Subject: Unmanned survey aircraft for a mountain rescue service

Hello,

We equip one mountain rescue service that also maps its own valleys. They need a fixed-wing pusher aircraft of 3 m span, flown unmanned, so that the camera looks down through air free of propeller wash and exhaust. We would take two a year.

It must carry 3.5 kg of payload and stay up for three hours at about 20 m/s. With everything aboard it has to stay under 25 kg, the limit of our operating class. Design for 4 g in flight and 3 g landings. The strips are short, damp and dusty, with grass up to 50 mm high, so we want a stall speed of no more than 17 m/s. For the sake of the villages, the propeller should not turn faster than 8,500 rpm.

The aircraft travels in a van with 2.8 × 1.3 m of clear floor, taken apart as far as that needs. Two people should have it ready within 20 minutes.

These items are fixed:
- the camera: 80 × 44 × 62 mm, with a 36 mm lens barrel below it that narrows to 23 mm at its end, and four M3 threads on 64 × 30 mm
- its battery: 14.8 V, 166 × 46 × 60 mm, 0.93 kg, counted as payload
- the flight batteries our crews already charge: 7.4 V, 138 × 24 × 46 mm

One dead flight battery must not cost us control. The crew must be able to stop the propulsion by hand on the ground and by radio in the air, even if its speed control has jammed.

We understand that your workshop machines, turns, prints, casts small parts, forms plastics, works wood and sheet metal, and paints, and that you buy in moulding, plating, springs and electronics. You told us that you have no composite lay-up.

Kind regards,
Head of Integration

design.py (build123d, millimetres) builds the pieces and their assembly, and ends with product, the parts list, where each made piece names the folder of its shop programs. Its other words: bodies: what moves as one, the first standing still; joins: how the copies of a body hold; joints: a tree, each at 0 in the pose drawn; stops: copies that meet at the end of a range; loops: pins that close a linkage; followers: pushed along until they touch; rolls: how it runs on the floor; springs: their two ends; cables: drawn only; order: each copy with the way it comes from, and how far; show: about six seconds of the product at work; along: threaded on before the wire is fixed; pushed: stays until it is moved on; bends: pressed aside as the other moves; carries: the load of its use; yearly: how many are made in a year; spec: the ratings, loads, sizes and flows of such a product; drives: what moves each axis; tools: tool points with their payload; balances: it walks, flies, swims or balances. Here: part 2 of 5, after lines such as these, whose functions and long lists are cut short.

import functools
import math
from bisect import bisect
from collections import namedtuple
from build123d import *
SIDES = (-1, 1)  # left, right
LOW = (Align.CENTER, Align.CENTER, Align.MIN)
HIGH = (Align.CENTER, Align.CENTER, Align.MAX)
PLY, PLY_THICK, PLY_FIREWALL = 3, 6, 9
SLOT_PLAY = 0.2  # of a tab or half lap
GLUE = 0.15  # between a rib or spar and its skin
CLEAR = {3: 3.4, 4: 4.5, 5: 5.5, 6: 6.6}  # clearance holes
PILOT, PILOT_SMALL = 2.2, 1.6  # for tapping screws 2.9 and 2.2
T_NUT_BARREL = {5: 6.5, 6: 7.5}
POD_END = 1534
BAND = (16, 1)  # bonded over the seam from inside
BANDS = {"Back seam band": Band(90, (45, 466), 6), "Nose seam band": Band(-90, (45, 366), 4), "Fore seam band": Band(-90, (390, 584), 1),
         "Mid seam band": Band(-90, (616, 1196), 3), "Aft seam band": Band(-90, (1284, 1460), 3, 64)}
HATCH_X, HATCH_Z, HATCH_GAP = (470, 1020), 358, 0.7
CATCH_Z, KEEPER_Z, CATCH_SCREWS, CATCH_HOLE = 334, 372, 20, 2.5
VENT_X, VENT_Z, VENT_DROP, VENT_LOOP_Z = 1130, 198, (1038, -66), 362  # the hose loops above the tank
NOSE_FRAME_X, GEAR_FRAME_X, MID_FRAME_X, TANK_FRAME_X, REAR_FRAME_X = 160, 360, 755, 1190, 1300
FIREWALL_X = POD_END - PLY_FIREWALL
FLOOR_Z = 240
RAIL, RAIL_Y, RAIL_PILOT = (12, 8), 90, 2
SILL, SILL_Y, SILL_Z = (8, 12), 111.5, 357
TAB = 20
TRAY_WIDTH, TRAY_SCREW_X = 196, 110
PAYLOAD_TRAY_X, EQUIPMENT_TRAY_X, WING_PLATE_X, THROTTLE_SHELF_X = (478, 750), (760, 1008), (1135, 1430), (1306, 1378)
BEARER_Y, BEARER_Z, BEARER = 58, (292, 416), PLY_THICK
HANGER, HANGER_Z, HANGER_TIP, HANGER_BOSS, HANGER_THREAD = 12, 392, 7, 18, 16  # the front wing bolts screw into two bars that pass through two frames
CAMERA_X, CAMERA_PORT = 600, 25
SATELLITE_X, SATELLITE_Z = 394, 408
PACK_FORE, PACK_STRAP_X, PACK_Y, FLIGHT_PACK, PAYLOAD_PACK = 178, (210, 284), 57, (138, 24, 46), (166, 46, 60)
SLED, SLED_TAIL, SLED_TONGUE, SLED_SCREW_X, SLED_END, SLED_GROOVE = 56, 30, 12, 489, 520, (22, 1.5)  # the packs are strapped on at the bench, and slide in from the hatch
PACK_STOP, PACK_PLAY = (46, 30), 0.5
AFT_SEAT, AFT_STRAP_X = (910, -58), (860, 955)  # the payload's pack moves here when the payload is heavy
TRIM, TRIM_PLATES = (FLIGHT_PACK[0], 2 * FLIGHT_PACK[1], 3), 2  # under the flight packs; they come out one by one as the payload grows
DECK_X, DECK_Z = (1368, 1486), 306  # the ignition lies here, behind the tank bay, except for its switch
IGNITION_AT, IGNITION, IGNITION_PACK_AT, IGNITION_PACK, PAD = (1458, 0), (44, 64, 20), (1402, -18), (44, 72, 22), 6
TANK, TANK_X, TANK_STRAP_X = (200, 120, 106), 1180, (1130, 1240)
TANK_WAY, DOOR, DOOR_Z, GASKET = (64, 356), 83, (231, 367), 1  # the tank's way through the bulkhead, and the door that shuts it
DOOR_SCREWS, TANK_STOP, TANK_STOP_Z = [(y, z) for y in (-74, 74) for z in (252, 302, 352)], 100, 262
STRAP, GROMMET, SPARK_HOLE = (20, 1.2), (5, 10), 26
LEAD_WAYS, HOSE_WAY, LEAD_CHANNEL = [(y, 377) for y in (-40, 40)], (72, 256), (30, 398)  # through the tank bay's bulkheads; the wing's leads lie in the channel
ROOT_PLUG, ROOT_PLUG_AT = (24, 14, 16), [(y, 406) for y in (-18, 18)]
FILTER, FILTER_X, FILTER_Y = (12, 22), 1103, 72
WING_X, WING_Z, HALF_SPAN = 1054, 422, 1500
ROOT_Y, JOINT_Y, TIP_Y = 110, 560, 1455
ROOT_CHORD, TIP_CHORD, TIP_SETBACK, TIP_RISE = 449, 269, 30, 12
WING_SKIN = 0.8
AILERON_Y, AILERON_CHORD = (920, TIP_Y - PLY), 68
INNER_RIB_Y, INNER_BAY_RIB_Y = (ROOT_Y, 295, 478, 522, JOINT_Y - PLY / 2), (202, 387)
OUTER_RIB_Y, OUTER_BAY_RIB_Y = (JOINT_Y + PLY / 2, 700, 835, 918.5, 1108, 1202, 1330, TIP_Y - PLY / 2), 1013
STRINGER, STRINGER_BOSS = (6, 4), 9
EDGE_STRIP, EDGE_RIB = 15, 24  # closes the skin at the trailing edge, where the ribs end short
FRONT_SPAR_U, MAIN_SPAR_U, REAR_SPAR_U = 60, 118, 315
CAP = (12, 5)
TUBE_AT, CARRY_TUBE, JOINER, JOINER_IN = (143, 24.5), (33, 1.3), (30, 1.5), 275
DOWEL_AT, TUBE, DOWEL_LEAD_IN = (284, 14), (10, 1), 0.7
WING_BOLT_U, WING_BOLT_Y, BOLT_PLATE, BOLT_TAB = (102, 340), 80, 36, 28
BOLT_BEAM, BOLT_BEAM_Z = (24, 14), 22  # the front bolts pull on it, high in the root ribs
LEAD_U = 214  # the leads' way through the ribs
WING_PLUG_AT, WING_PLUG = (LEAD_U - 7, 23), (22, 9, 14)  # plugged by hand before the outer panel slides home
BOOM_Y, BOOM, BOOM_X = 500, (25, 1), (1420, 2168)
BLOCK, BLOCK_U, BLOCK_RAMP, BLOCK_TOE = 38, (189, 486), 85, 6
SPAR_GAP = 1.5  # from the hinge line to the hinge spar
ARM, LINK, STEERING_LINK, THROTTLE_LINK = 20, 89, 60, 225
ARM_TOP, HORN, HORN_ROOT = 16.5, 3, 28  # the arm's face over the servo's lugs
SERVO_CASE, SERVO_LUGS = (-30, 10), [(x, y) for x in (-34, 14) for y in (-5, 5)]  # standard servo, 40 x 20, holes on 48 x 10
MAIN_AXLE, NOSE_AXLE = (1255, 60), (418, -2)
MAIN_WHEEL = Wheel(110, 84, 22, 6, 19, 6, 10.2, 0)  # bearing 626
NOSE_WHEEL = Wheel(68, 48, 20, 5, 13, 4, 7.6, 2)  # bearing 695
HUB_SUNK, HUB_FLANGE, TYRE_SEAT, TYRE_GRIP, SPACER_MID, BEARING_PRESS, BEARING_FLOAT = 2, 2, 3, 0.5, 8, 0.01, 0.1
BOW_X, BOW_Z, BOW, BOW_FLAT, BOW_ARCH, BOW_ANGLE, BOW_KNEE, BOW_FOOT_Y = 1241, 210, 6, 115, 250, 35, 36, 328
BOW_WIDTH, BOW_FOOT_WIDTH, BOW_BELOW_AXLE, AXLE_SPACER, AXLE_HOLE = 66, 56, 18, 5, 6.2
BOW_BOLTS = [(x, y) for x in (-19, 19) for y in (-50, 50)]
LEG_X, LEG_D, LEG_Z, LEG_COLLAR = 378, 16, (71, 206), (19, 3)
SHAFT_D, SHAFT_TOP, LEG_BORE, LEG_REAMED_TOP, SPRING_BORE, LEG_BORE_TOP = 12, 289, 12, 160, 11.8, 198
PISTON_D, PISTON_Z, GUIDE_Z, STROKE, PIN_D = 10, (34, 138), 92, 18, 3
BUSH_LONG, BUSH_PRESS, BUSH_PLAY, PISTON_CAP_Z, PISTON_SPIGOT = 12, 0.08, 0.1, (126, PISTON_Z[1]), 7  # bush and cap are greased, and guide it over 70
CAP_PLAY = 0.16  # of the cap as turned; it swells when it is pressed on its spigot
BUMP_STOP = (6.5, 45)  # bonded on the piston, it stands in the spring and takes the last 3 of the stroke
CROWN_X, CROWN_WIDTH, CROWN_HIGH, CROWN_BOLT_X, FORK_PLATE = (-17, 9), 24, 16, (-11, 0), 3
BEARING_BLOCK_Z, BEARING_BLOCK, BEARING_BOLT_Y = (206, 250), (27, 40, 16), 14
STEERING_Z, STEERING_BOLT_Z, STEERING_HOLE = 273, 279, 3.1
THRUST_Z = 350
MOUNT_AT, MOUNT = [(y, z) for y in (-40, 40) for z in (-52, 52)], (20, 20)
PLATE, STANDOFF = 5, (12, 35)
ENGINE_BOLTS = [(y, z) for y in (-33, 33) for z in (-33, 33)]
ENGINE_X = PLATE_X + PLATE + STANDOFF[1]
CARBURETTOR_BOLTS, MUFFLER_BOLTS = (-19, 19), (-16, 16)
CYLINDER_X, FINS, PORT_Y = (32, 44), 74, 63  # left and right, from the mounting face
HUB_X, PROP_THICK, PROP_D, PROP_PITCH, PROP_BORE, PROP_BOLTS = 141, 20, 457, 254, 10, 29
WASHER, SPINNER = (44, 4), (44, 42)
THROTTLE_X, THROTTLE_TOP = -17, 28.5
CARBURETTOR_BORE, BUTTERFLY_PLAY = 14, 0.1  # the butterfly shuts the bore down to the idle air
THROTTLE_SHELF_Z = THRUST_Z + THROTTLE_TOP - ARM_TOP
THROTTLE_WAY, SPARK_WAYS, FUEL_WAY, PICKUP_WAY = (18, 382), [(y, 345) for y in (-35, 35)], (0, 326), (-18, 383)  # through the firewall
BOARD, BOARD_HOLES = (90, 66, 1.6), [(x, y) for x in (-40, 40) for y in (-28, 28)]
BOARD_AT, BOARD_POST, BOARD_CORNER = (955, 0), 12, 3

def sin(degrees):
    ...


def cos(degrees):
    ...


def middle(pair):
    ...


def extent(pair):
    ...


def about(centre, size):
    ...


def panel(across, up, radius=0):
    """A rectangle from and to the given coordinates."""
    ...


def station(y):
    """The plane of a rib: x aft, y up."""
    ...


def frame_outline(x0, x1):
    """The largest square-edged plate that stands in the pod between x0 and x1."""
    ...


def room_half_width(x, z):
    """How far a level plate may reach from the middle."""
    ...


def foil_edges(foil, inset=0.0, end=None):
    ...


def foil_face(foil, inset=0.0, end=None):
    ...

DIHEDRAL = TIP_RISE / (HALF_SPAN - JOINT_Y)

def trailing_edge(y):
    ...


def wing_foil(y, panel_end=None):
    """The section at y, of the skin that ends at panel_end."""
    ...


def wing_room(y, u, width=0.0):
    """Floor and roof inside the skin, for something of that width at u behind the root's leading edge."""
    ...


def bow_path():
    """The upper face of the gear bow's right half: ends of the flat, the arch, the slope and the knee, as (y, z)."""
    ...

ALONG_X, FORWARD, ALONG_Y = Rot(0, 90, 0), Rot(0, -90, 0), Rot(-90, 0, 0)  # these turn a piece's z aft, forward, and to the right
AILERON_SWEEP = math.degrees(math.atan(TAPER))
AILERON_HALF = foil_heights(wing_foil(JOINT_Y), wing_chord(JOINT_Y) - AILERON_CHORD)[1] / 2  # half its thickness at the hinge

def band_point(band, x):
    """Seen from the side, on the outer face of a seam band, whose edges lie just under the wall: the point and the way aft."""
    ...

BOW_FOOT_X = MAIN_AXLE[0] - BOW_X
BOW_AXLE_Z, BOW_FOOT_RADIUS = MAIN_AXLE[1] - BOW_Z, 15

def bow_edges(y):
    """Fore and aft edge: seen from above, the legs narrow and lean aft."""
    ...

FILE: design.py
def make_gear_bow():
    """From the middle of its upper face."""
    flat, arch, slope, knee = bow_path()
    foot = Vector(knee.X, BOW_AXLE_Z - BOW_BELOW_AXLE)
    inward = [Vector(0, -BOW), Vector(-sin(BOW_ANGLE), -cos(BOW_ANGLE)) * BOW, Vector(-BOW, 0)]
    down = Vector(cos(BOW_ANGLE), -sin(BOW_ANGLE))
    with BuildPart() as bow:
        with BuildSketch(Plane.YZ):
            with BuildLine():
                for top, side, end in ((Vector(), Vector(), Vector()), inward):
                    Line(top, flat + top)
                    TangentArc(flat + top, arch + side, tangent=(1, 0))
                    Line(arch + side, slope + side)
                    TangentArc(slope + side, knee + end, tangent=down)
                    Line(knee + end, foot + end)
                Line(foot, foot + inward[2])
                Line(Vector(), inward[0])
            make_face()
        extrude(amount=BOW_WIDTH, both=True)
        with BuildSketch(Plane.XY.offset(1)):
            stations = (0, BOW_FLAT, slope.X - BOW, BOW_FOOT_Y + BOW)
            Polygon(*[(bow_edges(y)[1], y) for y in stations], *[(bow_edges(y)[0], y) for y in stations[::-1]], align=None)
        extrude(amount=-200, mode=Mode.INTERSECT)
        fillet(bow.edges().filter_by(Axis.Y).group_by(Axis.Z)[0], BOW_FOOT_RADIUS)
        with Locations(Pos(BOW_FOOT_X, BOW_FOOT_Y, BOW_AXLE_Z) * ALONG_Y):
            Cylinder(AXLE_HOLE / 2, 3 * BOW, mode=Mode.SUBTRACT)
        mirror(about=Plane.XZ)
        with Locations(*BOW_BOLTS):
            Hole(CLEAR[6] / 2)
    return bow.part


def hub_recess(wheel):
    """Inner and outer diameter and depth of the ring-shaped recess in a hub's back."""
    return wheel.bearing + 7, wheel.rim - 2 * TYRE_SEAT - 4, wheel.width - 3


def hub_shoulder(wheel):
    """Bore and ends of the shoulder that the bearings hold between them."""
    outer = wheel.width - HUB_SUNK - wheel.bearing_width
    return wheel.bearing - 2, (outer - SPACER_MID + BEARING_FLOAT, outer)


def make_hub(wheel):
    """z runs from its back to its plain outer face."""
    (inner, outer, depth), (eye, shoulder) = hub_recess(wheel), hub_shoulder(wheel)
    with BuildPart() as hub:
        with BuildSketch(Plane.XZ):
            add(panel(((wheel.bearing - BEARING_PRESS) / 2, wheel.rim / 2), (0, wheel.width)))
            add(panel((wheel.rim / 2 - TYRE_SEAT, wheel.rim), (HUB_FLANGE, wheel.width - HUB_FLANGE)), mode=Mode.SUBTRACT)
            add(panel((eye / 2, wheel.bearing / 2), shoulder))
            add(panel((inner / 2, outer / 2), (0, depth)), mode=Mode.SUBTRACT)
        revolve(axis=Axis.Z)
        faces = hub.edges().filter_by(GeomType.CIRCLE).group_by(Axis.Z)
        chamfer([faces[k].sort_by(SortBy.RADIUS)[0] for k in (0, -1)], 0.4)
    return hub.part


def make_tyre(wheel):
    bulge = 2 if wheel is MAIN_WHEEL else 0
    with BuildPart() as tyre:
        with BuildSketch(Plane.XZ) as section:
            add(panel((wheel.rim / 2, wheel.tyre / 2), (-bulge, wheel.width + bulge)))
            fillet(section.vertices().group_by(Axis.X)[-1], (wheel.tyre - wheel.rim) / 2 - 2)
            add(panel((wheel.rim / 2 - TYRE_SEAT - TYRE_GRIP, wheel.rim / 2), (HUB_FLANGE, wheel.width - HUB_FLANGE)))
        revolve(axis=Axis.Z)
    return tyre.part


def make_ring(outside, bore, length):
    """A spacer, washer or bearing ring, standing on z = 0."""
    with BuildPart() as ring:
        Cylinder(outside / 2, length, align=LOW)
        Hole(bore / 2)
    return ring.part


def spacer_sizes(wheel, length):
    return math.floor(wheel.inner_ring * 2) / 2, wheel.axle + 0.1, length


FORK_SPACER = (CROWN_WIDTH - NOSE_WHEEL.width) / 2 + HUB_SUNK
RUNNING_PLAY, GUIDE_SLOT, FORK_HOLE, STEERING_BORE = 0.06, PIN_D + 0.1, 4.2, SHAFT_D + 0.1


def make_nose_leg():
    with BuildPart() as leg:
        with BuildSketch(Plane.XZ):
            add(panel((0, LEG_D / 2), LEG_Z))
            add(panel((0, (SHAFT_D - RUNNING_PLAY) / 2), (LEG_Z[1], SHAFT_TOP)))
            add(panel((0, LEG_BORE / 2), (LEG_Z[0], LEG_REAMED_TOP)), mode=Mode.SUBTRACT)
            add(panel((0, SPRING_BORE / 2), (LEG_Z[0], LEG_BORE_TOP)), mode=Mode.SUBTRACT)
        revolve(axis=Axis.Z)
        chamfer([leg.edges().sort_by(Axis.Z)[-1], leg.edges().filter_by(GeomType.CIRCLE).group_by(Axis.Z)[0].sort_by(SortBy.RADIUS)[0]], 0.5)
        with BuildSketch(Plane.XZ), Locations((0, GUIDE_Z + STROKE / 2)):  # guide slots
            SlotCenterToCenter(STROKE + PIN_D - GUIDE_SLOT, GUIDE_SLOT, rotation=90)
        extrude(amount=LEG_D, both=True, mode=Mode.SUBTRACT)
        with Locations(Pos(0, 0, STEERING_BOLT_Z) * ALONG_Y):
            Cylinder(STEERING_HOLE / 2, 2 * SHAFT_D, mode=Mode.SUBTRACT)
    return leg.part


CROWN_Z = PISTON_Z[0] + CROWN_HIGH / 2


def make_nose_piston():
    with BuildPart() as piston:
        with BuildSketch(Plane.XZ):
            add(panel((0, (PISTON_D - RUNNING_PLAY) / 2), (PISTON_Z[0], PISTON_CAP_Z[0])))
            add(panel((0, (PISTON_SPIGOT + BUSH_PRESS) / 2), (PISTON_CAP_Z[0], PISTON_Z[1])))
        revolve(axis=Axis.Z)
        ends = piston.edges().filter_by(GeomType.CIRCLE).sort_by(Axis.Z)
        chamfer([ends[0], ends[-1]], 0.5)
        for z, d in ((GUIDE_Z, PIN_D), (CROWN_Z, FORK_HOLE)):
            with Locations(Pos(0, 0, z) * ALONG_Y):
                Cylinder(d / 2, 2 * PISTON_D, mode=Mode.SUBTRACT)
    return piston.part


def make_leg_bush():
    """Its collar bears on the leg's end at z = 0."""
    with BuildPart() as bush:
        Cylinder((LEG_BORE + BUSH_PRESS) / 2, BUSH_LONG, align=LOW)
        chamfer(bush.edges().sort_by(Axis.Z)[-1], 0.3)
        Cylinder(LEG_COLLAR[0] / 2, LEG_COLLAR[1], align=HIGH)
        Hole((PISTON_D + BUSH_PLAY) / 2)
    return bush.part


def make_piston_cap():
    """The piston's upper guide, and the spring's seat."""
    with BuildPart() as cap:
        Cylinder((LEG_BORE - CAP_PLAY) / 2, extent(PISTON_CAP_Z), align=LOW)
        chamfer(cap.edges().sort_by(Axis.Z)[-1], 0.3)
        Hole(PISTON_SPIGOT / 2)
    return cap.part


def make_bump_stop():
    with BuildPart() as stop:
        Cylinder(BUMP_STOP[0] / 2, BUMP_STOP[1], align=LOW)
    return stop.part


def make_fork_crown():
    with BuildPart() as crown:
        extrude(panel(CROWN_X, (-CROWN_WIDTH / 2, CROWN_WIDTH / 2)), amount=CROWN_HIGH / 2, both=True)
        Hole(PISTON_D / 2)
        with Locations(*[Pos(x, 0, 0) * ALONG_Y for x in CROWN_BOLT_X]):
            Hole(FORK_HOLE / 2)
    return crown.part


def make_fork_plate():
    """x aft and y up from the bolt through the piston."""
    axle = (NOSE_AXLE[0] - LEG_X, NOSE_AXLE[1] - CROWN_Z)
    with BuildPart() as plate:
        with BuildSketch():
            SlotCenterPoint((middle(CROWN_BOLT_X), 0), (0, 0), 15)
            SlotCenterPoint((axle[0] / 2, axle[1] / 2), axle, 15)
            with Locations(*[(x, 0) for x in CROWN_BOLT_X]):
                Circle(FORK_HOLE / 2, mode=Mode.SUBTRACT)
            with Locations(axle):
                Circle(2.6, mode=Mode.SUBTRACT)
        extrude(amount=FORK_PLATE)
    return plate.part


BLOCK_BACK = GEAR_FRAME_X + PLY_THICK / 2 - LEG_X  # the gear frame's face, from the leg's axis


def make_bearing_block():
    length, width, high = BEARING_BLOCK
    with BuildPart() as block:
        extrude(panel((BLOCK_BACK, BLOCK_BACK + length), (-width / 2, width / 2)), amount=high)
        Hole(STEERING_BORE / 2)
        with Locations(*[Pos(0, side * BEARING_BOLT_Y, high / 2) * ALONG_X for side in SIDES]):
            Hole(CLEAR[5] / 2)
    return block.part


STEERING_HUB, STEERING_WEB, STEERING_FOOT = 20, 4, BEARING_BLOCK_Z[1] + BEARING_BLOCK[2] + 0.3 - STEERING_Z - ARM_TOP


def make_steering_arm():
    """Its upper face is z = 0."""
    with BuildPart() as arm:
        with BuildSketch() as outline:
            SlotCenterPoint((0, ARM / 2), (0, ARM), 9)
            Circle(STEERING_HUB / 2)
            fillet(outline.vertices().filter_by_position(Axis.Y, 5, 12), 6)
        extrude(amount=-STEERING_WEB)
        Cylinder(STEERING_HUB / 2, -STEERING_FOOT, align=HIGH)
        Hole(SHAFT_D / 2)
        with Locations((0, ARM)):
            Hole(1.5)  # M3
        with Locations(Pos(0, 0, STEERING_BOLT_Z - STEERING_Z - ARM_TOP) * ALONG_Y):
            Hole(STEERING_HOLE / 2)
    return arm.part


# ---------------------------------------------------------------- Engine, x aft from its mounting face

def make_engine():
    """Crankcase and cylinders of a 40 cc flat twin; bearings, pistons and timing pickup are inside."""
    with BuildPart() as engine:
        with BuildSketch():
            Polygon((0, 0), (0, 29), (72, 29), (92, 21), (116, 17), (120, 17), (120, 6), (60, 6), (60, 0), align=None)
        revolve(axis=Axis.X)
        with BuildSketch(Plane.YZ):
            for angle in (45, -45):
                SlotCenterToCenter(2 * math.hypot(*ENGINE_BOLTS[0]), 14, rotation=angle)
            with Locations(*ENGINE_BOLTS):
                Circle(CLEAR[5] / 2, mode=Mode.SUBTRACT)
        extrude(amount=6)
        for side, x in zip(SIDES, CYLINDER_X):
            barrel = Plane((x, 0, 0), x_dir=(1, 0, 0), z_dir=(0, side, 0))
            with BuildSketch(barrel.offset(8)):
                Circle(22)
            extrude(amount=90)
            with BuildSketch(barrel.offset(24)):
                RectangleRounded(48, 50, 6)
            extrude(amount=12)
            with BuildSketch(*[barrel.offset(46 + 6 * k) for k in range(9)]):
                RectangleRounded(FINS - 10, FINS - 4, 16)
            extrude(amount=2)
            with BuildSketch(barrel.offset(98)):  # spark plug
                RegularPolygon(8, 6)
            extrude(amount=6)
            with BuildSketch(barrel.offset(104)):
                Circle(5)
            extrude(amount=14)
            with Locations((x, side * PORT_Y, -FINS / 2)):  # exhaust port
                Box(44, 22, 20, align=LOW)
                Cylinder(7, 12, align=LOW, mode=Mode.SUBTRACT)
                with Locations(*[(u, 0) for u in MUFFLER_BOLTS]):
                    Cylinder(2.5, 14, align=LOW, mode=Mode.SUBTRACT)
        with Locations(*[Pos(0, y, 0) * ALONG_X for y in CARBURETTOR_BOLTS]):  # for the carburettor
            Cylinder(2, 12, align=LOW, mode=Mode.SUBTRACT)
        with Locations(ALONG_X):  # inlet port
            Cylinder(CARBURETTOR_BORE / 2, 12, align=LOW, mode=Mode.SUBTRACT)
    return engine.part


PROP_STUD = PROP_THICK + WASHER[1] + 20


def prop_bolts():
    return [(PROP_BOLTS / 2 * cos(a), PROP_BOLTS / 2 * sin(a)) for a in (45, 135, 225, 315)]


def make_crankshaft():
    """z aft from the face of its propeller hub."""
    with BuildPart() as shaft:
        with BuildSketch(Plane.XZ):
            Polygon((0, 61 - HUB_X), (5.95, 61 - HUB_X), (5.95, 121 - HUB_X), (16, 121 - HUB_X), (20, -14), (20, 0), (4.95, 0),
                    (4.95, PROP_THICK + WASHER[1]), (4, PROP_THICK + WASHER[1]), (4, PROP_STUD), (0, PROP_STUD), align=None)
        revolve(axis=Axis.Z)
        with Locations(*prop_bolts()):
            Cylinder(2, 13, align=HIGH, mode=Mode.SUBTRACT)
    return shaft.part


def blade_section(radius, chord, thickness):
    angle = min(math.degrees(math.atan(PROP_PITCH / (2 * math.pi * radius))), 27)
    shape = [(1, 0.04), (0.7, 0.62), (0.35, 1), (0.08, 0.68), (0, 0.25), (0.08, 0.02), (0.35, 0), (0.7, 0), (1, 0)]
    points = [Vector((u - 0.45) * chord, (0.4 - w) * thickness).rotate(Axis.Z, angle) for u, w in shape]
    points = [Vector(radius, -p.X, p.Y + PROP_THICK / 2) for p in points]
    return Face(Wire([Edge.make_spline(points, parameters=list(range(len(points)))), Edge.make_line(points[-1], points[0])]))


def make_propeller():
    """An 18 x 10 pusher, z aft; it turns anticlockwise seen from behind."""
    rows = [(12, 24, 11), (32, 27, 10), (60, 34, 8), (100, 40, 6), (140, 38, 4.6), (180, 31, 3.4), (212, 22, 2.4), (PROP_D / 2, 11, 1.4)]
    with BuildPart() as propeller:
        Cylinder(WASHER[0] / 2, PROP_THICK, align=LOW)
        blade = loft([blade_section(*row) for row in rows], mode=Mode.PRIVATE)
        with PolarLocations(0, 2):
            add(blade)
        Hole(PROP_BORE / 2)
        with Locations(*prop_bolts()):
            Hole(2.1)
    return propeller.part


def make_propeller_washer():
    with BuildPart() as washer:
        Cylinder(WASHER[0] / 2, WASHER[1], align=LOW)
        Hole(PROP_BORE / 2)
        with Locations(*prop_bolts()):
            Hole(CLEAR[4] / 2)
    return washer.part


SPINNER_RECESS, SPINNER_THREAD, SPINNER_NOSE, SPINNER_SKIRT, SPANNER_HOLE = (38, 5), 24, 4, 8, (4, 5)
SPINNER_FLANK = ((SPINNER[1] - SPINNER_SKIRT) ** 2 + (SPINNER[0] / 2 - SPINNER_NOSE) ** 2) / (SPINNER[0] - 2 * SPINNER_NOSE)  # radius of its ogive


def make_spinner():
    with BuildPart() as spinner:
        with BuildSketch(Plane.XZ):
            with BuildLine():
                Polyline((SPINNER_NOSE, SPINNER[1]), (0, SPINNER[1]), (0, 0), (SPINNER[0] / 2, 0), (SPINNER[0] / 2, SPINNER_SKIRT))
                TangentArc((SPINNER[0] / 2, SPINNER_SKIRT), (SPINNER_NOSE, SPINNER[1]), tangent=(0, 1))
            make_face()
        revolve(axis=Axis.Z)
        Cylinder(SPINNER_RECESS[0] / 2, SPINNER_RECESS[1], align=LOW, mode=Mode.SUBTRACT)  # over the bolts' heads
        Cylinder(4, SPINNER_THREAD, align=LOW, mode=Mode.SUBTRACT)  # M8; the engine's pull tightens it
        with Locations(*[Pos(side * (SPINNER[0] / 2 - SPANNER_HOLE[1]), 0, SPINNER_SKIRT) * Rot(0, side * 90, 0) for side in SIDES]):
            Cylinder(SPANNER_HOLE[0] / 2, 10, align=LOW, mode=Mode.SUBTRACT)  # for a pin spanner
    return spinner.part


MUFFLER_HIGH = 36


def make_muffler():
    """From the middle of its flange, hanging down."""
    with BuildPart() as muffler:
        with Locations((12, 0, -3)):
            Box(110, 40, MUFFLER_HIGH - 3, align=HIGH)
        fillet(muffler.edges(), 7)
        Box(44, 22, 4, align=HIGH)
        with Locations(Pos(-35, 0, -MUFFLER_HIGH + 8) * Rot(0, -20, 0)):  # outlet
            Cylinder(6, 13, align=HIGH)
        Cylinder(7, 10, align=HIGH, mode=Mode.SUBTRACT)
        with Locations(*[(u, 0) for u in MUFFLER_BOLTS]):
            Hole(CLEAR[5] / 2)
    return muffler.part


def make_plug_cap():
    with BuildPart() as cap:
        Cylinder(8, 20, align=LOW)
        fillet(cap.edges().sort_by(Axis.Z)[-1], 3)
        with Locations(Pos(0, 0, 13) * ALONG_X):
            Cylinder(4.5, 20, align=HIGH)
        Cylinder(4.85, 14, align=LOW, mode=Mode.SUBTRACT)
    return cap.part


def make_carburettor():
    with BuildPart() as carburettor:
        with Locations((THROTTLE_X, 0, 0)):
            Box(-2 * THROTTLE_X, 46, 34)
        fillet(carburettor.edges().filter_by(Axis.X), 6)
        with Locations((THROTTLE_X, 0, 0)):
            Cylinder(6, 23, align=LOW)
            with Locations((0, 0, -17)):
                Box(26, 26, 4, align=HIGH)  # pump cover
            with Locations((0, 0, -12)):
                Cylinder(2.55, 40, align=LOW, mode=Mode.SUBTRACT)
        with Locations(Pos(THROTTLE_X, 0, FUEL_WAY[1] - THRUST_Z) * ALONG_X):  # fuel elbow and barb
            Box(7, 7, 7)
            Cylinder(2, 14, align=HIGH)
        with Locations(ALONG_X):
            Hole(CARBURETTOR_BORE / 2)
        with Locations(*[Pos(0, y, 0) * ALONG_X for y in CARBURETTOR_BOLTS]):
            Hole(CLEAR[4] / 2)
    return carburettor.part


def make_throttle_lever():
    with BuildPart() as lever:
        with BuildSketch():
            SlotCenterPoint((0, ARM / 2), (0, ARM), 8)
        extrude(amount=-3.5)
        Cylinder(2.5, THROTTLE_TOP + 11, align=HIGH)
        with Locations(Pos(0, 0, -THROTTLE_TOP) * Rot(0, 0, 45) * ALONG_X):
            Cylinder((CARBURETTOR_BORE - BUTTERFLY_PLAY) / 2, 1)  # butterfly
        with Locations((0, ARM)):
            Hole(1.5)
    return lever.part


def make_engine_plate():
    """x across, y up."""
    with BuildPart() as plate:
        with BuildSketch():
            RectangleRounded(2 * MOUNT_AT[-1][0] + MOUNT[0], 2 * MOUNT_AT[-1][1] + MOUNT[0] + 4, MOUNT[0] / 2)
            RectangleRounded(52, 84, 8, mode=Mode.SUBTRACT)
            with Locations(*MOUNT_AT, *ENGINE_BOLTS):
                Circle(CLEAR[5] / 2, mode=Mode.SUBTRACT)
        extrude(amount=PLATE)
    return plate.part


def make_rubber_mount():
    """A stud below, a tapped hole above."""
    with BuildPart() as mount:
        Cylinder(MOUNT[0] / 2, MOUNT[1], align=LOW)
        Cylinder(2.5, 12, align=HIGH)
        with Locations((0, 0, MOUNT[1])):
            Hole(2.5, 9)
    return mount.part


# ---------------------------------------------------------------- Pod frames, seen from behind: x across, y up

FLOOR_TOP, WING_PLATE_Z, SHELF_WIDTH = FLOOR_Z + PLY, WING_Z - PLY_THICK, 40
FLOOR_TABS, GEAR_TABS, WING_TABS, BEARER_TABS = (-52, 52), (-32, 32), (-48, 48), (322, 388)
RAIL_X, SILL_X = ((x - PLY_THICK / 2, REAR_FRAME_X + PLY_THICK / 2) for x in (GEAR_FRAME_X, HATCH_X[0]))
SLED_TOP = FLOOR_TOP + PLY_THICK


def slots(*places):
    """Slots for tabs, each given by its extent across and up."""
    with BuildSketch(mode=Mode.PRIVATE) as sketch:
        for across, up in places:
            with Locations((middle(across), middle(up))):
                Rectangle(abs(extent(across)) + SLOT_PLAY, abs(extent(up)) + SLOT_PLAY)
    return sketch.sketch


def level_slots(tabs, z, thickness):
    return slots(*[(about(y, TAB), (z, z + thickness)) for y in tabs])


def rail_slots():
    return slots(*[(about(side * RAIL_Y, RAIL[0]), (FLOOR_Z - RAIL[1], FLOOR_Z)) for side in SIDES])


def longeron_slots():
    return rail_slots() + slots(*[((side * (SILL_Y - SILL[0] / 2), side * 130), about(SILL_Z, SILL[1])) for side in SIDES])


def frame_blank(x, thickness=PLY_THICK):
    """A frame's outline, notched for the seam bands that pass it."""
    faces = about(x, thickness)
    with BuildSketch(mode=Mode.PRIVATE) as blank:
        add(frame_outline(*faces))
        for band in BANDS.values():
            if band.ends[0] < faces[1] and faces[0] < band.ends[1]:
                out = math.copysign(1, band.angle)
                point, along = band_point(band, x)
                depth = (BAND[1] + 0.3 + abs(along.Y) * thickness / 2) / along.X
                add(panel(about(0, BAND[0] + SLOT_PLAY), (point.Y - out * depth, point.Y + out * 5)), mode=Mode.SUBTRACT)
    return blank.sketch


def make_nose_frame():
    with BuildPart() as frame:
        with BuildSketch():
            add(frame_blank(NOSE_FRAME_X))
            add(panel((-60, 60), (264, 346), 36), mode=Mode.SUBTRACT)
            add(level_slots([0], FLOOR_Z, 0.75 * PLY_THICK), mode=Mode.SUBTRACT)  # as narrow as the laser cuts it
            add(slots(*[(about(side * PACK_Y, SLED_TAIL + 0.4), (FLOOR_TOP - 0.2, SLED_TOP + 0.2)) for side in SIDES]), mode=Mode.SUBTRACT)  # for the sleds' tongues
        extrude(amount=PLY_THICK / 2, both=True)
    return frame.part


def make_trim_plate():
    with BuildPart() as plate:
        with BuildSketch():
            RectangleRounded(*TRIM[:2], 3)
        extrude(amount=TRIM[2])
    return plate.part


def bearing_bolts():
    return [(side * BEARING_BOLT_Y, z + BEARING_BLOCK[2] / 2) for z in BEARING_BLOCK_Z for side in SIDES]


def make_gear_frame():
    with BuildPart() as frame:
        with BuildSketch():
            add(frame_blank(GEAR_FRAME_X))
            for side in SIDES:  # the battery sleds slide through
                window = panel(about(side * PACK_Y, SLED + 4), (FLOOR_TOP - 0.2, 392))
                add(window.fillet_2d(28, window.vertices().group_by(Axis.Y)[-1]), mode=Mode.SUBTRACT)
            add(level_slots(FLOOR_TABS, FLOOR_Z, PLY), mode=Mode.SUBTRACT)
            add(rail_slots(), mode=Mode.SUBTRACT)
            for z in (STEERING_Z, SATELLITE_Z):
                add(level_slots([0], z - PLY_THICK, PLY_THICK), mode=Mode.SUBTRACT)
            with Locations(*bearing_bolts()):
                Circle(T_NUT_BARREL[5] / 2, mode=Mode.SUBTRACT)
        extrude(amount=PLY_THICK / 2, both=True)
    return frame.part


def ring_window(sill, top):
    """A window that leaves a rim of even width under the pod's round back."""
    with BuildSketch(mode=Mode.PRIVATE) as window:
        add(panel((-96, 96), (sill, top)))
        fillet(window.vertices().group_by(Axis.Y)[-1], 75)
        fillet(window.vertices().group_by(Axis.Y)[0], 14)
    return window.sketch


def make_hatch_fore_frame():
    with BuildPart() as frame:
        with BuildSketch():
            add(frame_blank(HATCH_X[0]))
            add(ring_window(FLOOR_TOP - 0.2, 428) - panel(about(0, SHELF_WIDTH), (200, STEERING_Z + 8), 5), mode=Mode.SUBTRACT)
            add(level_slots([0], STEERING_Z - PLY_THICK, PLY_THICK), mode=Mode.SUBTRACT)
            add(panel((-60, 60), (208, 228), 9), mode=Mode.SUBTRACT)
            add(longeron_slots(), mode=Mode.SUBTRACT)
        extrude(amount=PLY_THICK / 2, both=True)
    return frame.part


def make_mid_frame():
    with BuildPart() as frame:
        with BuildSketch():
            add(frame_blank(MID_FRAME_X, PLY))
            split(bisect_by=station(SILL_Z + SILL[1] / 2 + 6))
            add(panel((-100, 100), (FLOOR_TOP + 2, 500), 10), mode=Mode.SUBTRACT)
            add(panel((-60, 60), (208, 228), 9), mode=Mode.SUBTRACT)
            add(longeron_slots(), mode=Mode.SUBTRACT)
        extrude(amount=PLY / 2, both=True)
    return frame.part


def tank_way():
    return panel(about(0, 2 * TANK_WAY[0]), (FLOOR_TOP - 0.2, TANK_WAY[1]), 2)


def make_hatch_aft_frame():
    """The tank bay's front bulkhead."""
    with BuildPart() as frame:
        with BuildSketch():
            add(frame_blank(HATCH_X[1]))
            add(tank_way(), mode=Mode.SUBTRACT)
            add(level_slots(FLOOR_TABS, FLOOR_Z, PLY), mode=Mode.SUBTRACT)
            add(longeron_slots(), mode=Mode.SUBTRACT)
            add(slots(*[(about(y, ROOT_PLUG[0]), about(z, ROOT_PLUG[1])) for y, z in ROOT_PLUG_AT]), mode=Mode.SUBTRACT)
            with Locations(*LEAD_WAYS):
                Circle(GROMMET[1] / 2, mode=Mode.SUBTRACT)
        extrude(amount=PLY_THICK / 2, both=True)
        with Locations(*DOOR_SCREWS):
            Hole(PILOT / 2)
    return frame.part


def door_outline():
    with BuildSketch(mode=Mode.PRIVATE) as outline:
        add(panel(about(0, 2 * DOOR), DOOR_Z, 6))
        with Locations(*DOOR_SCREWS):
            Circle(CLEAR[3] / 2, mode=Mode.SUBTRACT)
    return outline.sketch


def make_tank_door():
    with BuildPart() as door:
        extrude(door_outline() - level_slots(GEAR_TABS, TANK_STOP_Z, PLY_THICK), amount=PLY)
    return door.part


def make_door_gasket():
    with BuildPart() as gasket:
        extrude(door_outline() - tank_way(), amount=GASKET)
    return gasket.part


def wing_frame_outline(x, hanger):
    """A frame that joins the gear plate to the wing plate; the hangers are that deep where they pass it."""
    with BuildSketch(mode=Mode.PRIVATE) as outline:
        add(frame_blank(x))
        split(bisect_by=station(WING_PLATE_Z))
        for y in WING_TABS:
            add(panel(about(y, TAB), (WING_PLATE_Z, WING_Z - 0.2)))
        add(level_slots(GEAR_TABS, BOW_Z, PLY_FIREWALL), mode=Mode.SUBTRACT)
        add(longeron_slots(), mode=Mode.SUBTRACT)
        add(slots(*[(about(side * WING_BOLT_Y, HANGER), (HANGER_Z - hanger, HANGER_Z)) for side in SIDES]), mode=Mode.SUBTRACT)
    return outline.sketch


def make_tank_frame():
    with BuildPart() as frame:
        with BuildSketch():
            add(wing_frame_outline(TANK_FRAME_X, HANGER))
            add(panel(about(0, 2 * TANK_WAY[0]), (FLOOR_Z, 382), 8), mode=Mode.SUBTRACT)
            add(panel((-79, 79), (FLOOR_Z, 262), 4), mode=Mode.SUBTRACT)  # the tray and the feed hose
            add(panel(about(0, 2 * LEAD_CHANNEL[0]), (LEAD_CHANNEL[1], 500), 4), mode=Mode.SUBTRACT)
        extrude(amount=PLY_THICK / 2, both=True)
    return frame.part


def bearer_slots():
    return slots(*[(about(side * BEARER_Y, BEARER + SLOT_PLAY), about(z, TAB)) for side in SIDES for z in BEARER_TABS])


def make_rear_frame():
    """The tank bay's rear bulkhead."""
    with BuildPart() as frame:
        with BuildSketch():
            add(wing_frame_outline(REAR_FRAME_X, HANGER_TIP))
            add(level_slots(FLOOR_TABS, FLOOR_Z, 0.75 * PLY_THICK), mode=Mode.SUBTRACT)
            add(bearer_slots(), mode=Mode.SUBTRACT)
            with Locations(*LEAD_WAYS, HOSE_WAY):
                Circle(GROMMET[1] / 2, mode=Mode.SUBTRACT)
        extrude(amount=PLY_THICK / 2, both=True)
    return frame.part


HANGER_BOLT_X = WING_X + WING_BOLT_U[0]


def make_wing_hanger():
    """Seen from the left. A front wing bolt pulls its boss up, and it bears in closed holes of the tank frame and the rear frame."""
    (fore, aft), shoulder, tip = about(HANGER_BOLT_X, HANGER_BOSS), TANK_FRAME_X - PLY_THICK / 2, REAR_FRAME_X + PLY_THICK / 2
    with BuildPart() as hanger:
        with BuildSketch():
            Polygon((fore, WING_PLATE_Z), (fore, HANGER_Z), (aft, HANGER_Z - HANGER), (shoulder + 2 * PLY_THICK, HANGER_Z - HANGER), (tip - 2 * PLY_THICK, HANGER_Z - HANGER_TIP),
                    (tip, HANGER_Z - HANGER_TIP), (tip, HANGER_Z), (shoulder, HANGER_Z), (shoulder, HANGER_Z + 3), (aft, HANGER_Z + 8), (aft, WING_PLATE_Z), align=None)
        extrude(amount=HANGER / 2, both=True)
        with Locations(Pos(HANGER_BOLT_X, WING_PLATE_Z, 0) * ALONG_Y):
            Cylinder(3, HANGER_THREAD, align=HIGH, mode=Mode.SUBTRACT)  # M6
            Cylinder(2.5, HANGER_THREAD + 3, align=HIGH, mode=Mode.SUBTRACT)
    return hanger.part


def make_firewall():
    with BuildPart() as firewall:
        with BuildSketch():
            add(frame_outline(FIREWALL_X, POD_END))
            add(bearer_slots(), mode=Mode.SUBTRACT)
            with Locations(*[(y, THRUST_Z + z) for y, z in MOUNT_AT]):
                Circle(T_NUT_BARREL[5] / 2, mode=Mode.SUBTRACT)
            with Locations(THROTTLE_WAY):
                SlotOverall(22, 14, mode=Mode.SUBTRACT)
            with Locations(FUEL_WAY, PICKUP_WAY):
                Circle(GROMMET[1] / 2, mode=Mode.SUBTRACT)
            with Locations(*SPARK_WAYS):  # the plug caps pass on their leads
                Circle(SPARK_HOLE / 2, mode=Mode.SUBTRACT)
        extrude(amount=PLY_FIREWALL / 2, both=True)
    return firewall.part


# ---------------------------------------------------------------- Pod plates and trays, seen from above

def strap_slots(places, reach):
    """For straps that go round something of that half width, each given by its x and the y of its middle."""
    with BuildSketch(mode=Mode.PRIVATE) as sketch, Locations(*[(x, y + side * (reach + STRAP[1] / 2)) for x, y in places for side in SIDES]):
        SlotOverall(STRAP[0] + 6, 4.5)
    return sketch.sketch


def pack_stops(fore, pack):
    """The middles of the stops ahead of a pack and behind it."""
    return fore - PACK_PLAY - PLY_THICK / 2, fore + pack[0] + PACK_PLAY + PLY_THICK / 2


def stop_slots(places, y=0):
    return slots(*[(about(x, PLY_THICK), about(y, TAB)) for x in places])


SLED_STOPS, AFT_STOPS = {-1: pack_stops(PACK_FORE, PAYLOAD_PACK), 1: pack_stops(PACK_FORE, FLIGHT_PACK)}, pack_stops(AFT_SEAT[0] - PAYLOAD_PACK[0] / 2, PAYLOAD_PACK)


def make_battery_tray():
    """The floor on which the sleds slide."""
    fore, aft = NOSE_FRAME_X + PLY_THICK / 2, GEAR_FRAME_X - PLY_THICK / 2
    with BuildPart() as tray:
        with BuildSketch():
            add(panel((fore, aft), about(0, 2 * PACK_Y + SLED_TAIL + 8)))
            add(panel((fore - PLY_THICK, aft), about(0, TAB)))
            for y in FLOOR_TABS:
                add(panel((fore, aft + PLY_THICK), about(y, TAB)))
            add(panel((fore + 22, aft - 18), about(0, 2 * PACK_Y - SLED_TAIL - 12), 16), mode=Mode.SUBTRACT)
        extrude(amount=PLY)
    return tray.part


def make_battery_sled():
    """Underside up. Its tongue enters the nose frame, and one screw under the hatch holds its tail."""
    shoulder, waist = NOSE_FRAME_X + PLY_THICK / 2 + 0.3, GEAR_FRAME_X + PLY_THICK
    half = [(shoulder - SLED_TONGUE, SLED_TAIL / 2 - 4), (shoulder - PLY_THICK, SLED_TAIL / 2), (shoulder, SLED_TAIL / 2), (shoulder, SLED / 2 - 4), (shoulder + 10, SLED / 2),
            (waist, SLED / 2), (waist + 30, SLED_TAIL / 2), (SLED_END, SLED_TAIL / 2)]
    with BuildPart() as sled:
        with BuildSketch() as outline:
            Polygon(*[(x, -y) for x, y in half], *half[::-1], align=None)
            fillet(outline.vertices().group_by(Axis.X)[-1], 12)
            for x in PACK_STRAP_X:
                for side in SIDES:
                    add(panel(about(x, SLED_GROOVE[0]), (side * PAYLOAD_PACK[1] / 2, side * SLED)), mode=Mode.SUBTRACT)
            add(stop_slots({*SLED_STOPS[-1], *SLED_STOPS[1]}), mode=Mode.SUBTRACT)
            with Locations((middle(PACK_STRAP_X), 0)):
                RectangleRounded(36, 26, 8, mode=Mode.SUBTRACT)
            with Locations((SLED_SCREW_X, 0)):
                Circle(CLEAR[6] / 2, mode=Mode.SUBTRACT)
            with Locations((SLED_END - SLED_TAIL / 2, 0)):
                Circle(8, mode=Mode.SUBTRACT)  # for a finger
        extrude(amount=PLY_THICK)
        with BuildSketch(Plane.XY.offset(PLY_THICK)), Locations(*[(x, 0) for x in PACK_STRAP_X]):  # the straps lie in these grooves
            Rectangle(SLED_GROOVE[0], SLED)
        extrude(amount=-SLED_GROOVE[1], mode=Mode.SUBTRACT)
    return sled.part


def make_pack_stop():
    """x across, y up from the shoulders of its tab."""
    with BuildPart() as stop:
        with BuildSketch() as outline:
            add(panel(about(0, PACK_STOP[0]), (0, PACK_STOP[1])))
            fillet(outline.vertices().group_by(Axis.Y)[-1], 12)
            add(panel(about(0, TAB), (0.2 - PLY_THICK, 0)))
        extrude(amount=PLY_THICK / 2, both=True)
    return stop.part


SLED_SCREWS = [(SLED_SCREW_X, side * PACK_Y) for side in SIDES]


def make_sled_nut_plate():
    with BuildPart() as plate:
        with BuildSketch():
            add(panel(about(SLED_SCREW_X, 22), about(0, 2 * RAIL_Y - RAIL[0] - 2), 3))
            with Locations(*SLED_SCREWS):
                Circle(T_NUT_BARREL[5] / 2, mode=Mode.SUBTRACT)
        extrude(amount=PLY_THICK)
    return plate.part


def make_satellite_shelf():
    fore = GEAR_FRAME_X + PLY_THICK / 2
    with BuildPart() as shelf:
        with BuildSketch() as outline:
            add(panel((fore, SATELLITE_X + SHELF_WIDTH / 2), about(0, SHELF_WIDTH)))
            fillet(outline.vertices().group_by(Axis.X)[-1], 16)
            add(panel((fore - PLY_THICK, fore), about(0, TAB)))
        extrude(amount=PLY_THICK)
    return shelf.part


def servo_cutout(x):
    return panel(about(x + middle(SERVO_CASE), extent(SERVO_CASE) + 0.6), about(0, 20.6))


def servo_pilots(x):
    return [(x + u, y) for u, y in SERVO_LUGS]


STEERING_SERVO_X, THROTTLE_SERVO_X = LEG_X + STEERING_LINK, ENGINE_X + THROTTLE_X - THROTTLE_LINK

def make_steering_shelf():
    fore, aft = GEAR_FRAME_X + PLY_THICK / 2, HATCH_X[0] - PLY_THICK / 2
    with BuildPart() as shelf:
        with BuildSketch():
            add(panel((fore, aft), about(0, SHELF_WIDTH)))
            add(panel((fore - PLY_THICK, aft + PLY_THICK), about(0, TAB)))
            add(servo_cutout(STEERING_SERVO_X), mode=Mode.SUBTRACT)
            with Locations((LEG_X, 0)):
                Circle(STEERING_HUB / 2 + 1, mode=Mode.SUBTRACT)
        extrude(amount=PLY_THICK)
        with Locations(*servo_pilots(STEERING_SERVO_X)):
            Hole(PILOT / 2)
    return shelf.part


def tray_screws(ends):
    return [(middle(ends) + d * TRAY_SCREW_X, side * RAIL_Y) for d in SIDES for side in SIDES]


def tray_outline(ends):
    with BuildSketch(mode=Mode.PRIVATE) as outline:
        add(panel(ends, about(0, TRAY_WIDTH), 5))
        with Locations(*tray_screws(ends)):
            Circle(CLEAR[3] / 2, mode=Mode.SUBTRACT)
    return outline.sketch


CAMERA, CAMERA_LENS = (80, 44, 62), 36
CAMERA_SCREWS = [(x, y) for x in (-32, 32) for y in (-15, 15)]


def make_payload_tray():
    with BuildPart() as tray:
        with BuildSketch():
            add(tray_outline(PAYLOAD_TRAY_X))
            for side in SIDES:
                add(panel((CAMERA_X - 70, CAMERA_X + 45), (side * 36, side * 68), 14), mode=Mode.SUBTRACT)
            with Locations((CAMERA_X, 0)):
                Circle(CAMERA_LENS / 2 + 1, mode=Mode.SUBTRACT)
                with Locations(*CAMERA_SCREWS):
                    Circle(CLEAR[3] / 2, mode=Mode.SUBTRACT)
            with Locations(*SLED_SCREWS):
                Circle(CLEAR[5] / 2, mode=Mode.SUBTRACT)
        extrude(amount=PLY)
    return tray.part


def board_posts():
    return [(BOARD_AT[0] + x, BOARD_AT[1] + y) for x, y in BOARD_HOLES]


def make_equipment_tray():
    with BuildPart() as tray:
        with BuildSketch():
            add(tray_outline(EQUIPMENT_TRAY_X))
            with Locations(BOARD_AT):
                RectangleRounded(60, 36, 12, mode=Mode.SUBTRACT)
            with Locations(*board_posts()):
                Circle(CLEAR[3] / 2, mode=Mode.SUBTRACT)
            add(stop_slots(AFT_STOPS, AFT_SEAT[1]), mode=Mode.SUBTRACT)
            add(strap_slots([(x, AFT_SEAT[1]) for x in AFT_STRAP_X], PAYLOAD_PACK[1] / 2), mode=Mode.SUBTRACT)
        extrude(amount=PLY)
    return tray.part


def make_tank_tray():
    fore, step, aft = HATCH_X[1] + PLY_THICK / 2, TANK_FRAME_X - PLY_THICK / 2, REAR_FRAME_X - PLY_THICK / 2
    with BuildPart() as tray:
        with BuildSketch():
            add(panel((fore, step), (-104, 104)))
            add(panel((fore, aft), (-74, 74)))
            for y in FLOOR_TABS:
                add(panel((fore - PLY_THICK, aft + PLY_THICK), about(y, TAB)))
            for x in TANK_STRAP_X:
                add(panel(about(x, 70), (-38, 38), 16), mode=Mode.SUBTRACT)
            add(strap_slots([(x, 0) for x in TANK_STRAP_X], TANK[1] / 2), mode=Mode.SUBTRACT)
            with Locations((FILTER_X, FILTER_Y)), GridLocations(0, FILTER[0] + 1, 1, 2):
                SlotOverall(8, 3, mode=Mode.SUBTRACT)
            with Locations(VENT_DROP):
                Circle(6, mode=Mode.SUBTRACT)
        extrude(amount=PLY)
    return tray.part


DOOR_X = HATCH_X[1] - PLY_THICK / 2 - GASKET  # its aft face


def make_tank_stop():
    """Glued in the door, it keeps the tank from sliding forward."""
    tank = TANK_X - TANK[0] / 2 - PACK_PLAY
    with BuildPart() as stop:
        with BuildSketch():
            add(panel((DOOR_X, tank), about(0, TANK_STOP)))
            for y in GEAR_TABS:
                add(panel((DOOR_X - PLY, DOOR_X), about(y, TAB)))
            add(panel((DOOR_X + 12, tank - 12), about(0, TANK_STOP - 28), 10), mode=Mode.SUBTRACT)
        extrude(amount=PLY_THICK)
    return stop.part


def make_gear_plate():
    fore, aft = TANK_FRAME_X + PLY_THICK / 2, REAR_FRAME_X - PLY_THICK / 2
    with BuildPart() as plate:
        with BuildSketch():
            add(panel((fore, aft), about(0, 2 * math.floor(room_half_width(aft, BOW_Z) - 0.5))))
            for y in GEAR_TABS:
                add(panel((fore - PLY_THICK, aft + PLY_THICK), about(y, TAB)))
            with Locations(*[(BOW_X + x, y) for x, y in BOW_BOLTS]):
                Circle(T_NUT_BARREL[6] / 2, mode=Mode.SUBTRACT)
        extrude(amount=PLY_FIREWALL)
    return plate.part


def make_wing_plate():
    widths = [(x, room_half_width(x, WING_Z)) for x in (WING_PLATE_X[0], TANK_FRAME_X, 1250, REAR_FRAME_X, 1340, 1380, WING_PLATE_X[1])]
    with BuildPart() as plate:
        with BuildSketch():
            Polygon(*[(x, -y) for x, y in widths], *widths[::-1], align=None)
            add(panel((TANK_FRAME_X + 16, REAR_FRAME_X - 12), (-76, 76), 12), mode=Mode.SUBTRACT)  # the wing's leads come down here
            add(panel((WING_PLATE_X[0], REAR_FRAME_X - 40), about(0, 2 * LEAD_CHANNEL[0])), mode=Mode.SUBTRACT)
            add(panel((REAR_FRAME_X + 18, WING_PLATE_X[1] - 20), (-44, 44), 16), mode=Mode.SUBTRACT)
            add(slots(*[(about(x, PLY_THICK), about(y, TAB)) for x in (TANK_FRAME_X, REAR_FRAME_X) for y in WING_TABS]), mode=Mode.SUBTRACT)
            for u, d in zip(WING_BOLT_U, (CLEAR[6], T_NUT_BARREL[6])):
                with Locations(*[(WING_X + u, side * WING_BOLT_Y) for side in SIDES]):
                    Circle(d / 2, mode=Mode.SUBTRACT)
        extrude(amount=PLY_THICK)
    return plate.part


SHELF_TABS, DECK_TABS = [middle(THROTTLE_SHELF_X)], (DECK_X[0] + 20, DECK_X[1] - 20)
THROTTLE_LEAD_AT = (THROTTLE_SERVO_X - 22, LEAD_WAYS[0][0])


def make_engine_bearer():
    """Seen from the left."""
    fore = REAR_FRAME_X + PLY_THICK / 2
    with BuildPart() as bearer:
        with BuildSketch():
            add(panel((fore, FIREWALL_X), BEARER_Z))
            for z in BEARER_TABS:
                add(panel((fore - PLY_THICK, POD_END - 0.2), about(z, TAB)))
            for x in (fore + 62, FIREWALL_X - 60):
                add(panel(about(x, 80), (DECK_Z + 9, THROTTLE_SHELF_Z - 16), 12), mode=Mode.SUBTRACT)
                add(panel(about(x, 80), (THROTTLE_SHELF_Z + 14, BEARER_Z[1] - 14), 12), mode=Mode.SUBTRACT)
            add(level_slots(SHELF_TABS, THROTTLE_SHELF_Z - PLY_THICK, PLY_THICK), mode=Mode.SUBTRACT)
            add(level_slots(DECK_TABS, DECK_Z - PLY_THICK, PLY_THICK), mode=Mode.SUBTRACT)
        extrude(amount=BEARER / 2, both=True)
    return bearer.part


def between_bearers(ends, tabs):
    with BuildSketch(mode=Mode.PRIVATE) as outline:
        add(panel(ends, about(0, 2 * BEARER_Y - BEARER)))
        for x in tabs:
            add(panel(about(x, TAB), about(0, 2 * BEARER_Y + BEARER)))
    return outline.sketch


def make_throttle_shelf():
    with BuildPart() as shelf:
        with BuildSketch():
            add(between_bearers(THROTTLE_SHELF_X, SHELF_TABS))
            add(servo_cutout(THROTTLE_SERVO_X), mode=Mode.SUBTRACT)
            with Locations(THROTTLE_LEAD_AT):
                Circle(7, mode=Mode.SUBTRACT)
        extrude(amount=PLY_THICK)
        with Locations(*servo_pilots(THROTTLE_SERVO_X)):
            Hole(PILOT / 2)
    return shelf.part


def make_ignition_deck():
    with BuildPart() as deck:
        with BuildSketch():
            add(between_bearers(DECK_X, DECK_TABS))
            add(strap_slots([IGNITION_AT], IGNITION[1] / 2), mode=Mode.SUBTRACT)
            with Locations(Pos(IGNITION_PACK_AT) * Rot(0, 0, 90)):
                add(strap_slots([(0, 0)], IGNITION_PACK[0] / 2), mode=Mode.SUBTRACT)
        extrude(amount=PLY_THICK)
    return deck.part


def rail_pilots():
    return [x for ends in (PAYLOAD_TRAY_X, EQUIPMENT_TRAY_X) for x, y in tray_screws(ends) if y > 0]


def make_tray_rail():
    with BuildPart() as rail:
        extrude(panel(RAIL_X, about(0, RAIL[0])), amount=-RAIL[1])
        with Locations(*[(x, 0) for x in rail_pilots()]):
            Hole(RAIL_PILOT / 2)
    return rail.part


def make_sill():
    with BuildPart() as sill:
        extrude(panel(SILL_X, about(0, SILL[0])), amount=SILL[1] / 2, both=True)
    return sill.part


def make_catch_backing():
    with BuildPart() as backing:
        extrude(panel(about(0, CATCH_SCREWS + 12), (-6, 6), 2), amount=PLY_THICK)
        with GridLocations(CATCH_SCREWS, 0, 2, 1):
            Hole(PILOT_SMALL / 2)
    return backing.part


def make_foam_pad():
    with BuildPart() as pad:
        extrude(panel(about(0, IGNITION[0]), about(0, IGNITION[1]), 3), amount=PAD)
    return pad.part


def make_board():
    with BuildPart() as board:
        with BuildSketch():
            RectangleRounded(*BOARD[:2], BOARD_CORNER)
            with Locations(*BOARD_HOLES):
                Circle(1.6, mode=Mode.SUBTRACT)
        extrude(amount=BOARD[2])
    return board.part


# ---------------------------------------------------------------- Inside of the wing

def lap_height(y, u):
    return middle(wing_room(y, u, PLY))


# A stringer lies along a straight line of the skin: the number of the section's edge and the share of it, and its first and last rib
Stringer = namedtuple("Stringer", "edge share ends")
UPPER_LINES, LOWER_LINES = [(9, 0.5), (11, 0.2), (12, 0.5)], [(0, share) for share in (0.55, 0.7, 0.85)]
ROOT_STRINGERS = [Stringer(*line, (-ROOT_Y, ROOT_Y)) for line in (UPPER_LINES[0], (11, 0.24), UPPER_LINES[2])]  # in line with the inner ones
INNER_STRINGERS = [Stringer(*line, (ROOT_Y, INNER_RIB_Y[2])) for line in (*UPPER_LINES, *LOWER_LINES)]
OUTER_STRINGERS = [Stringer(12, 0.5, (JOINT_Y, TIP_Y)), Stringer(0, 0.55, (JOINT_Y, OUTER_RIB_Y[4] + PLY / 2))]


def stringer_seat(stringer, y):
    """In the section at y: x runs along the skin, and y out through it."""
    foil = wing_foil(y, next(edge for edge in (ROOT_Y, JOINT_Y, HALF_SPAN) if stringer.ends[1] <= edge))
    edge = foil_edges(foil, WING_SKIN + GLUE)[stringer.edge]
    along = edge % stringer.share
    return Pos(edge @ stringer.share) * Rot(0, 0, math.degrees(math.atan2(along.Y, along.X)))


def stringer_seats(y):
    return [stringer_seat(each, y) for each in (*INNER_STRINGERS, *OUTER_STRINGERS) if each.ends[0] <= y <= each.ends[1]]


def stringer_notches(y):
    with BuildSketch(mode=Mode.PRIVATE) as notches, Locations(*stringer_seats(y)):
        Rectangle(STRINGER[0] + 0.5, 2 * STRINGER[1] + 0.28)
    return notches.sketch


def make_stringer(stringer):
    """Under z = 0."""
    with BuildPart() as strip:
        Box(STRINGER[0], math.floor(extent(stringer.ends)) - 1, STRINGER[1], align=HIGH)
    return strip.part


def stringer_place(stringer, side=1):
    seats = [(stringer_seat(stringer, y), side * y) for y in stringer.ends]
    first, last = (Vector(seat.position.X, y, seat.position.Y) for seat, y in seats)
    out, along = (seats[0][0] * Pos(0, 1)).position - seats[0][0].position, (last - first).normalized()
    across_it = along.cross(Vector(out.X, 0, out.Y))
    return Plane((first + last) / 2, x_dir=across_it, z_dir=across_it.cross(along)).location


def make_trailing_edge(ends):
    """A wedge along y, with its thick edge on x = 0."""
    thick, thin = (extent(wing_room(0, ROOT_CHORD - EDGE_RIB + u)) for u in (0.2, EDGE_STRIP + 0.3))
    with BuildPart() as strip:
        with BuildSketch(station(0)):
            Polygon((0, 0), (EDGE_STRIP, 0), (EDGE_STRIP, round(thin, 1)), (0, round(thick, 1)), align=None)
        extrude(amount=extent(ends) / 2 - 1.5, both=True)
    return strip.part


EDGE_ENDS = {"Centre": (-ROOT_Y, ROOT_Y), "Inner": (ROOT_Y, JOINT_Y), "Outer": (JOINT_Y, AILERON_Y[0])}


def trailing_edge_place(ends, side=1):
    y = middle(ends)
    at = (trailing_edge(y) - EDGE_RIB + 0.1, side * y, wing_foil(y).nose[1] + WING_SKIN + GLUE)
    return Pos(at) * Rot(side * math.degrees(math.atan(DIHEDRAL)) * (y > JOINT_Y), 0, 0) * Rot(0, 0, side * AILERON_SWEEP * (y > ROOT_Y))


def rib_window(y, fore, aft, floor=0):
    """A lightening hole that follows the skin, and leaves wood round the stringers."""
    (a, b), (c, d) = wing_room(y, fore), wing_room(y, aft)
    with BuildSketch(mode=Mode.PRIVATE) as window:
        Polygon((fore, max(a + 6, floor)), (aft, max(c + 6, floor)), (aft, d - 5), (fore, b - 5), align=None)
        fillet(window.vertices(), 3)
        with Locations(*stringer_seats(y)):
            Circle(STRINGER_BOSS, mode=Mode.SUBTRACT)
    return window.sketch


def lap_slot(y, u, width=PLY + SLOT_PLAY):
    return panel(about(u, width), (-5, lap_height(y, u)))


def plug_seat(play=SLOT_PLAY):
    return panel(about(WING_PLUG_AT[0], WING_PLUG[0] + play), about(WING_PLUG_AT[1], WING_PLUG[1] + play))


def rib_thickness(y):
    """The root ribs carry the pod, and those beside a boom block the tail."""
    return PLY_THICK if y == ROOT_Y or abs(y - BOOM_Y) < BLOCK else PLY


BOLT_PLATE_Z = WING_SKIN + GLUE + PLY_THICK


def make_inner_rib(y):
    thickness = rib_thickness(y)
    foil = wing_foil(y + thickness / 2, ROOT_Y if y == ROOT_Y else JOINT_Y)
    with BuildPart() as rib:
        with BuildSketch():
            add(foil_face(foil, WING_SKIN + GLUE, foil.end - EDGE_RIB))
            for u in (FRONT_SPAR_U, REAR_SPAR_U):
                add(lap_slot(y, u), mode=Mode.SUBTRACT)
            if stringer_seats(y):
                add(stringer_notches(y), mode=Mode.SUBTRACT)
            if y == ROOT_Y:
                add(slots((about(WING_BOLT_U[0], BOLT_BEAM[0]), (BOLT_BEAM_Z, BOLT_BEAM_Z + BOLT_BEAM[1])),
                          (about(WING_BOLT_U[1], BOLT_TAB), (BOLT_PLATE_Z, BOLT_PLATE_Z + PLY_THICK))), mode=Mode.SUBTRACT)
            else:
                add(rib_window(y, FRONT_SPAR_U + 10, TUBE_AT[0] - 36), mode=Mode.SUBTRACT)
            if y == INNER_RIB_Y[-1]:
                add(plug_seat(), mode=Mode.SUBTRACT)
            elif thickness == PLY_THICK:
                with Locations((LEAD_U, WING_PLUG_AT[1])):
                    SlotOverall(32, 12, mode=Mode.SUBTRACT)
            else:
                add(rib_window(y, TUBE_AT[0] + 26, DOWEL_AT[0] - 18), mode=Mode.SUBTRACT)
            with Locations(TUBE_AT):
                Circle((CARRY_TUBE[0] + SLOT_PLAY) / 2, mode=Mode.SUBTRACT)
            if y > BOOM_Y:
                with Locations(DOWEL_AT):
                    Circle(TUBE[0] / 2 + 0.2, mode=Mode.SUBTRACT)
        extrude(amount=thickness / 2, both=True)
    return rib.part


def cap_lines():
    """Heights of the middles of the lower and upper spar cap, at the joint and at the tip."""
    ends = (JOINT_Y + 0.01, TIP_Y)
    roof = [wing_room(y, MAIN_SPAR_U, CAP[0])[1] for y in ends]
    dip = max(roof[0] + extent(roof) * (y - ends[0]) / extent(ends) - wing_room(y, MAIN_SPAR_U, CAP[0])[1] for y in (*ends, *OUTER_RIB_Y))
    return [wing_room(y, MAIN_SPAR_U)[0] + CAP[1] / 2 for y in ends], [z - dip - CAP[1] / 2 for z in roof]


def cap_height(line, y):
    return line[0] + extent(line) * (y - JOINT_Y) / (TIP_Y - JOINT_Y)


def hinge_spar_u(y):
    return trailing_edge(y) - AILERON_CHORD - (SPAR_GAP + PLY_THICK / 2) / cos(AILERON_SWEEP)


SKEW_SLOT = (PLY_THICK + PLY * sin(AILERON_SWEEP)) / cos(AILERON_SWEEP) + SLOT_PLAY


def make_outer_rib(y):
    foil = wing_foil(y + PLY / 2)
    lower, upper = (cap_height(line, y) for line in cap_lines())
    short, joined = AILERON_Y[0] < y < AILERON_Y[1], y < JOINT_Y + JOINER_IN + PLY
    with BuildPart() as rib:
        with BuildSketch():
            add(foil_face(foil, WING_SKIN + GLUE, hinge_spar_u(y) - SKEW_SLOT / 2 - foil.nose[0] if short else foil.end - EDGE_RIB))
            add(stringer_notches(y), mode=Mode.SUBTRACT)
            for u in (FRONT_SPAR_U, MAIN_SPAR_U):
                add(lap_slot(y, u), mode=Mode.SUBTRACT)
            if y < AILERON_Y[0]:
                add(panel(about(hinge_spar_u(y), SKEW_SLOT), (-5, foil.nose[1] + AILERON_HALF - DIHEDRAL * PLY / 2)), mode=Mode.SUBTRACT)
            add(slots((about(MAIN_SPAR_U, CAP[0]), (-5, lower + CAP[1] / 2)), (about(MAIN_SPAR_U, CAP[0]), (upper - CAP[1] / 2, 60))), mode=Mode.SUBTRACT)
            add(rib_window(y, FRONT_SPAR_U + 9, MAIN_SPAR_U - 14), mode=Mode.SUBTRACT)
            if y == OUTER_RIB_Y[0]:
                add(plug_seat(8), mode=Mode.SUBTRACT)  # the plug hangs on its lead, clear of this rib
            elif y != OUTER_RIB_Y[5]:
                add(rib_window(y, TUBE_AT[0] + (24 if joined else -10), min(hinge_spar_u(y) - 22, DOWEL_AT[0] - 18)), mode=Mode.SUBTRACT)
            if joined:
                with Locations(TUBE_AT):
                    Circle((JOINER[0] + SLOT_PLAY) / 2, mode=Mode.SUBTRACT)
            if y <= OUTER_RIB_Y[1]:
                with Locations(DOWEL_AT):
                    Circle((TUBE[0] + SLOT_PLAY) / 2, mode=Mode.SUBTRACT)
        extrude(amount=PLY / 2, both=True)
    return rib.part


def spar_outline(u, stations, ribs, heights=None):
    """Seen from behind, with a half lap from above at each rib."""
    heights = heights or [wing_room(y, u, PLY) for y in stations]
    with BuildSketch(mode=Mode.PRIVATE) as outline:
        Polygon(*[(y, low) for y, (low, _) in zip(stations, heights)], *[(y, high) for y, (_, high) in zip(stations, heights)][::-1], align=None)
        for y in ribs:
            add(panel(about(y, rib_thickness(abs(y)) + SLOT_PLAY), (lap_height(y, u), 70)), mode=Mode.SUBTRACT)
    return outline.sketch


def make_centre_spar(u):
    stations = (ROOT_Y + 1, INNER_RIB_Y[1], JOINT_Y)
    with BuildPart() as spar:
        extrude(spar_outline(u, [*(-y for y in stations[::-1]), *stations], [side * y for side in SIDES for y in (*INNER_RIB_Y, *INNER_BAY_RIB_Y)]), amount=PLY / 2, both=True)
    return spar.part
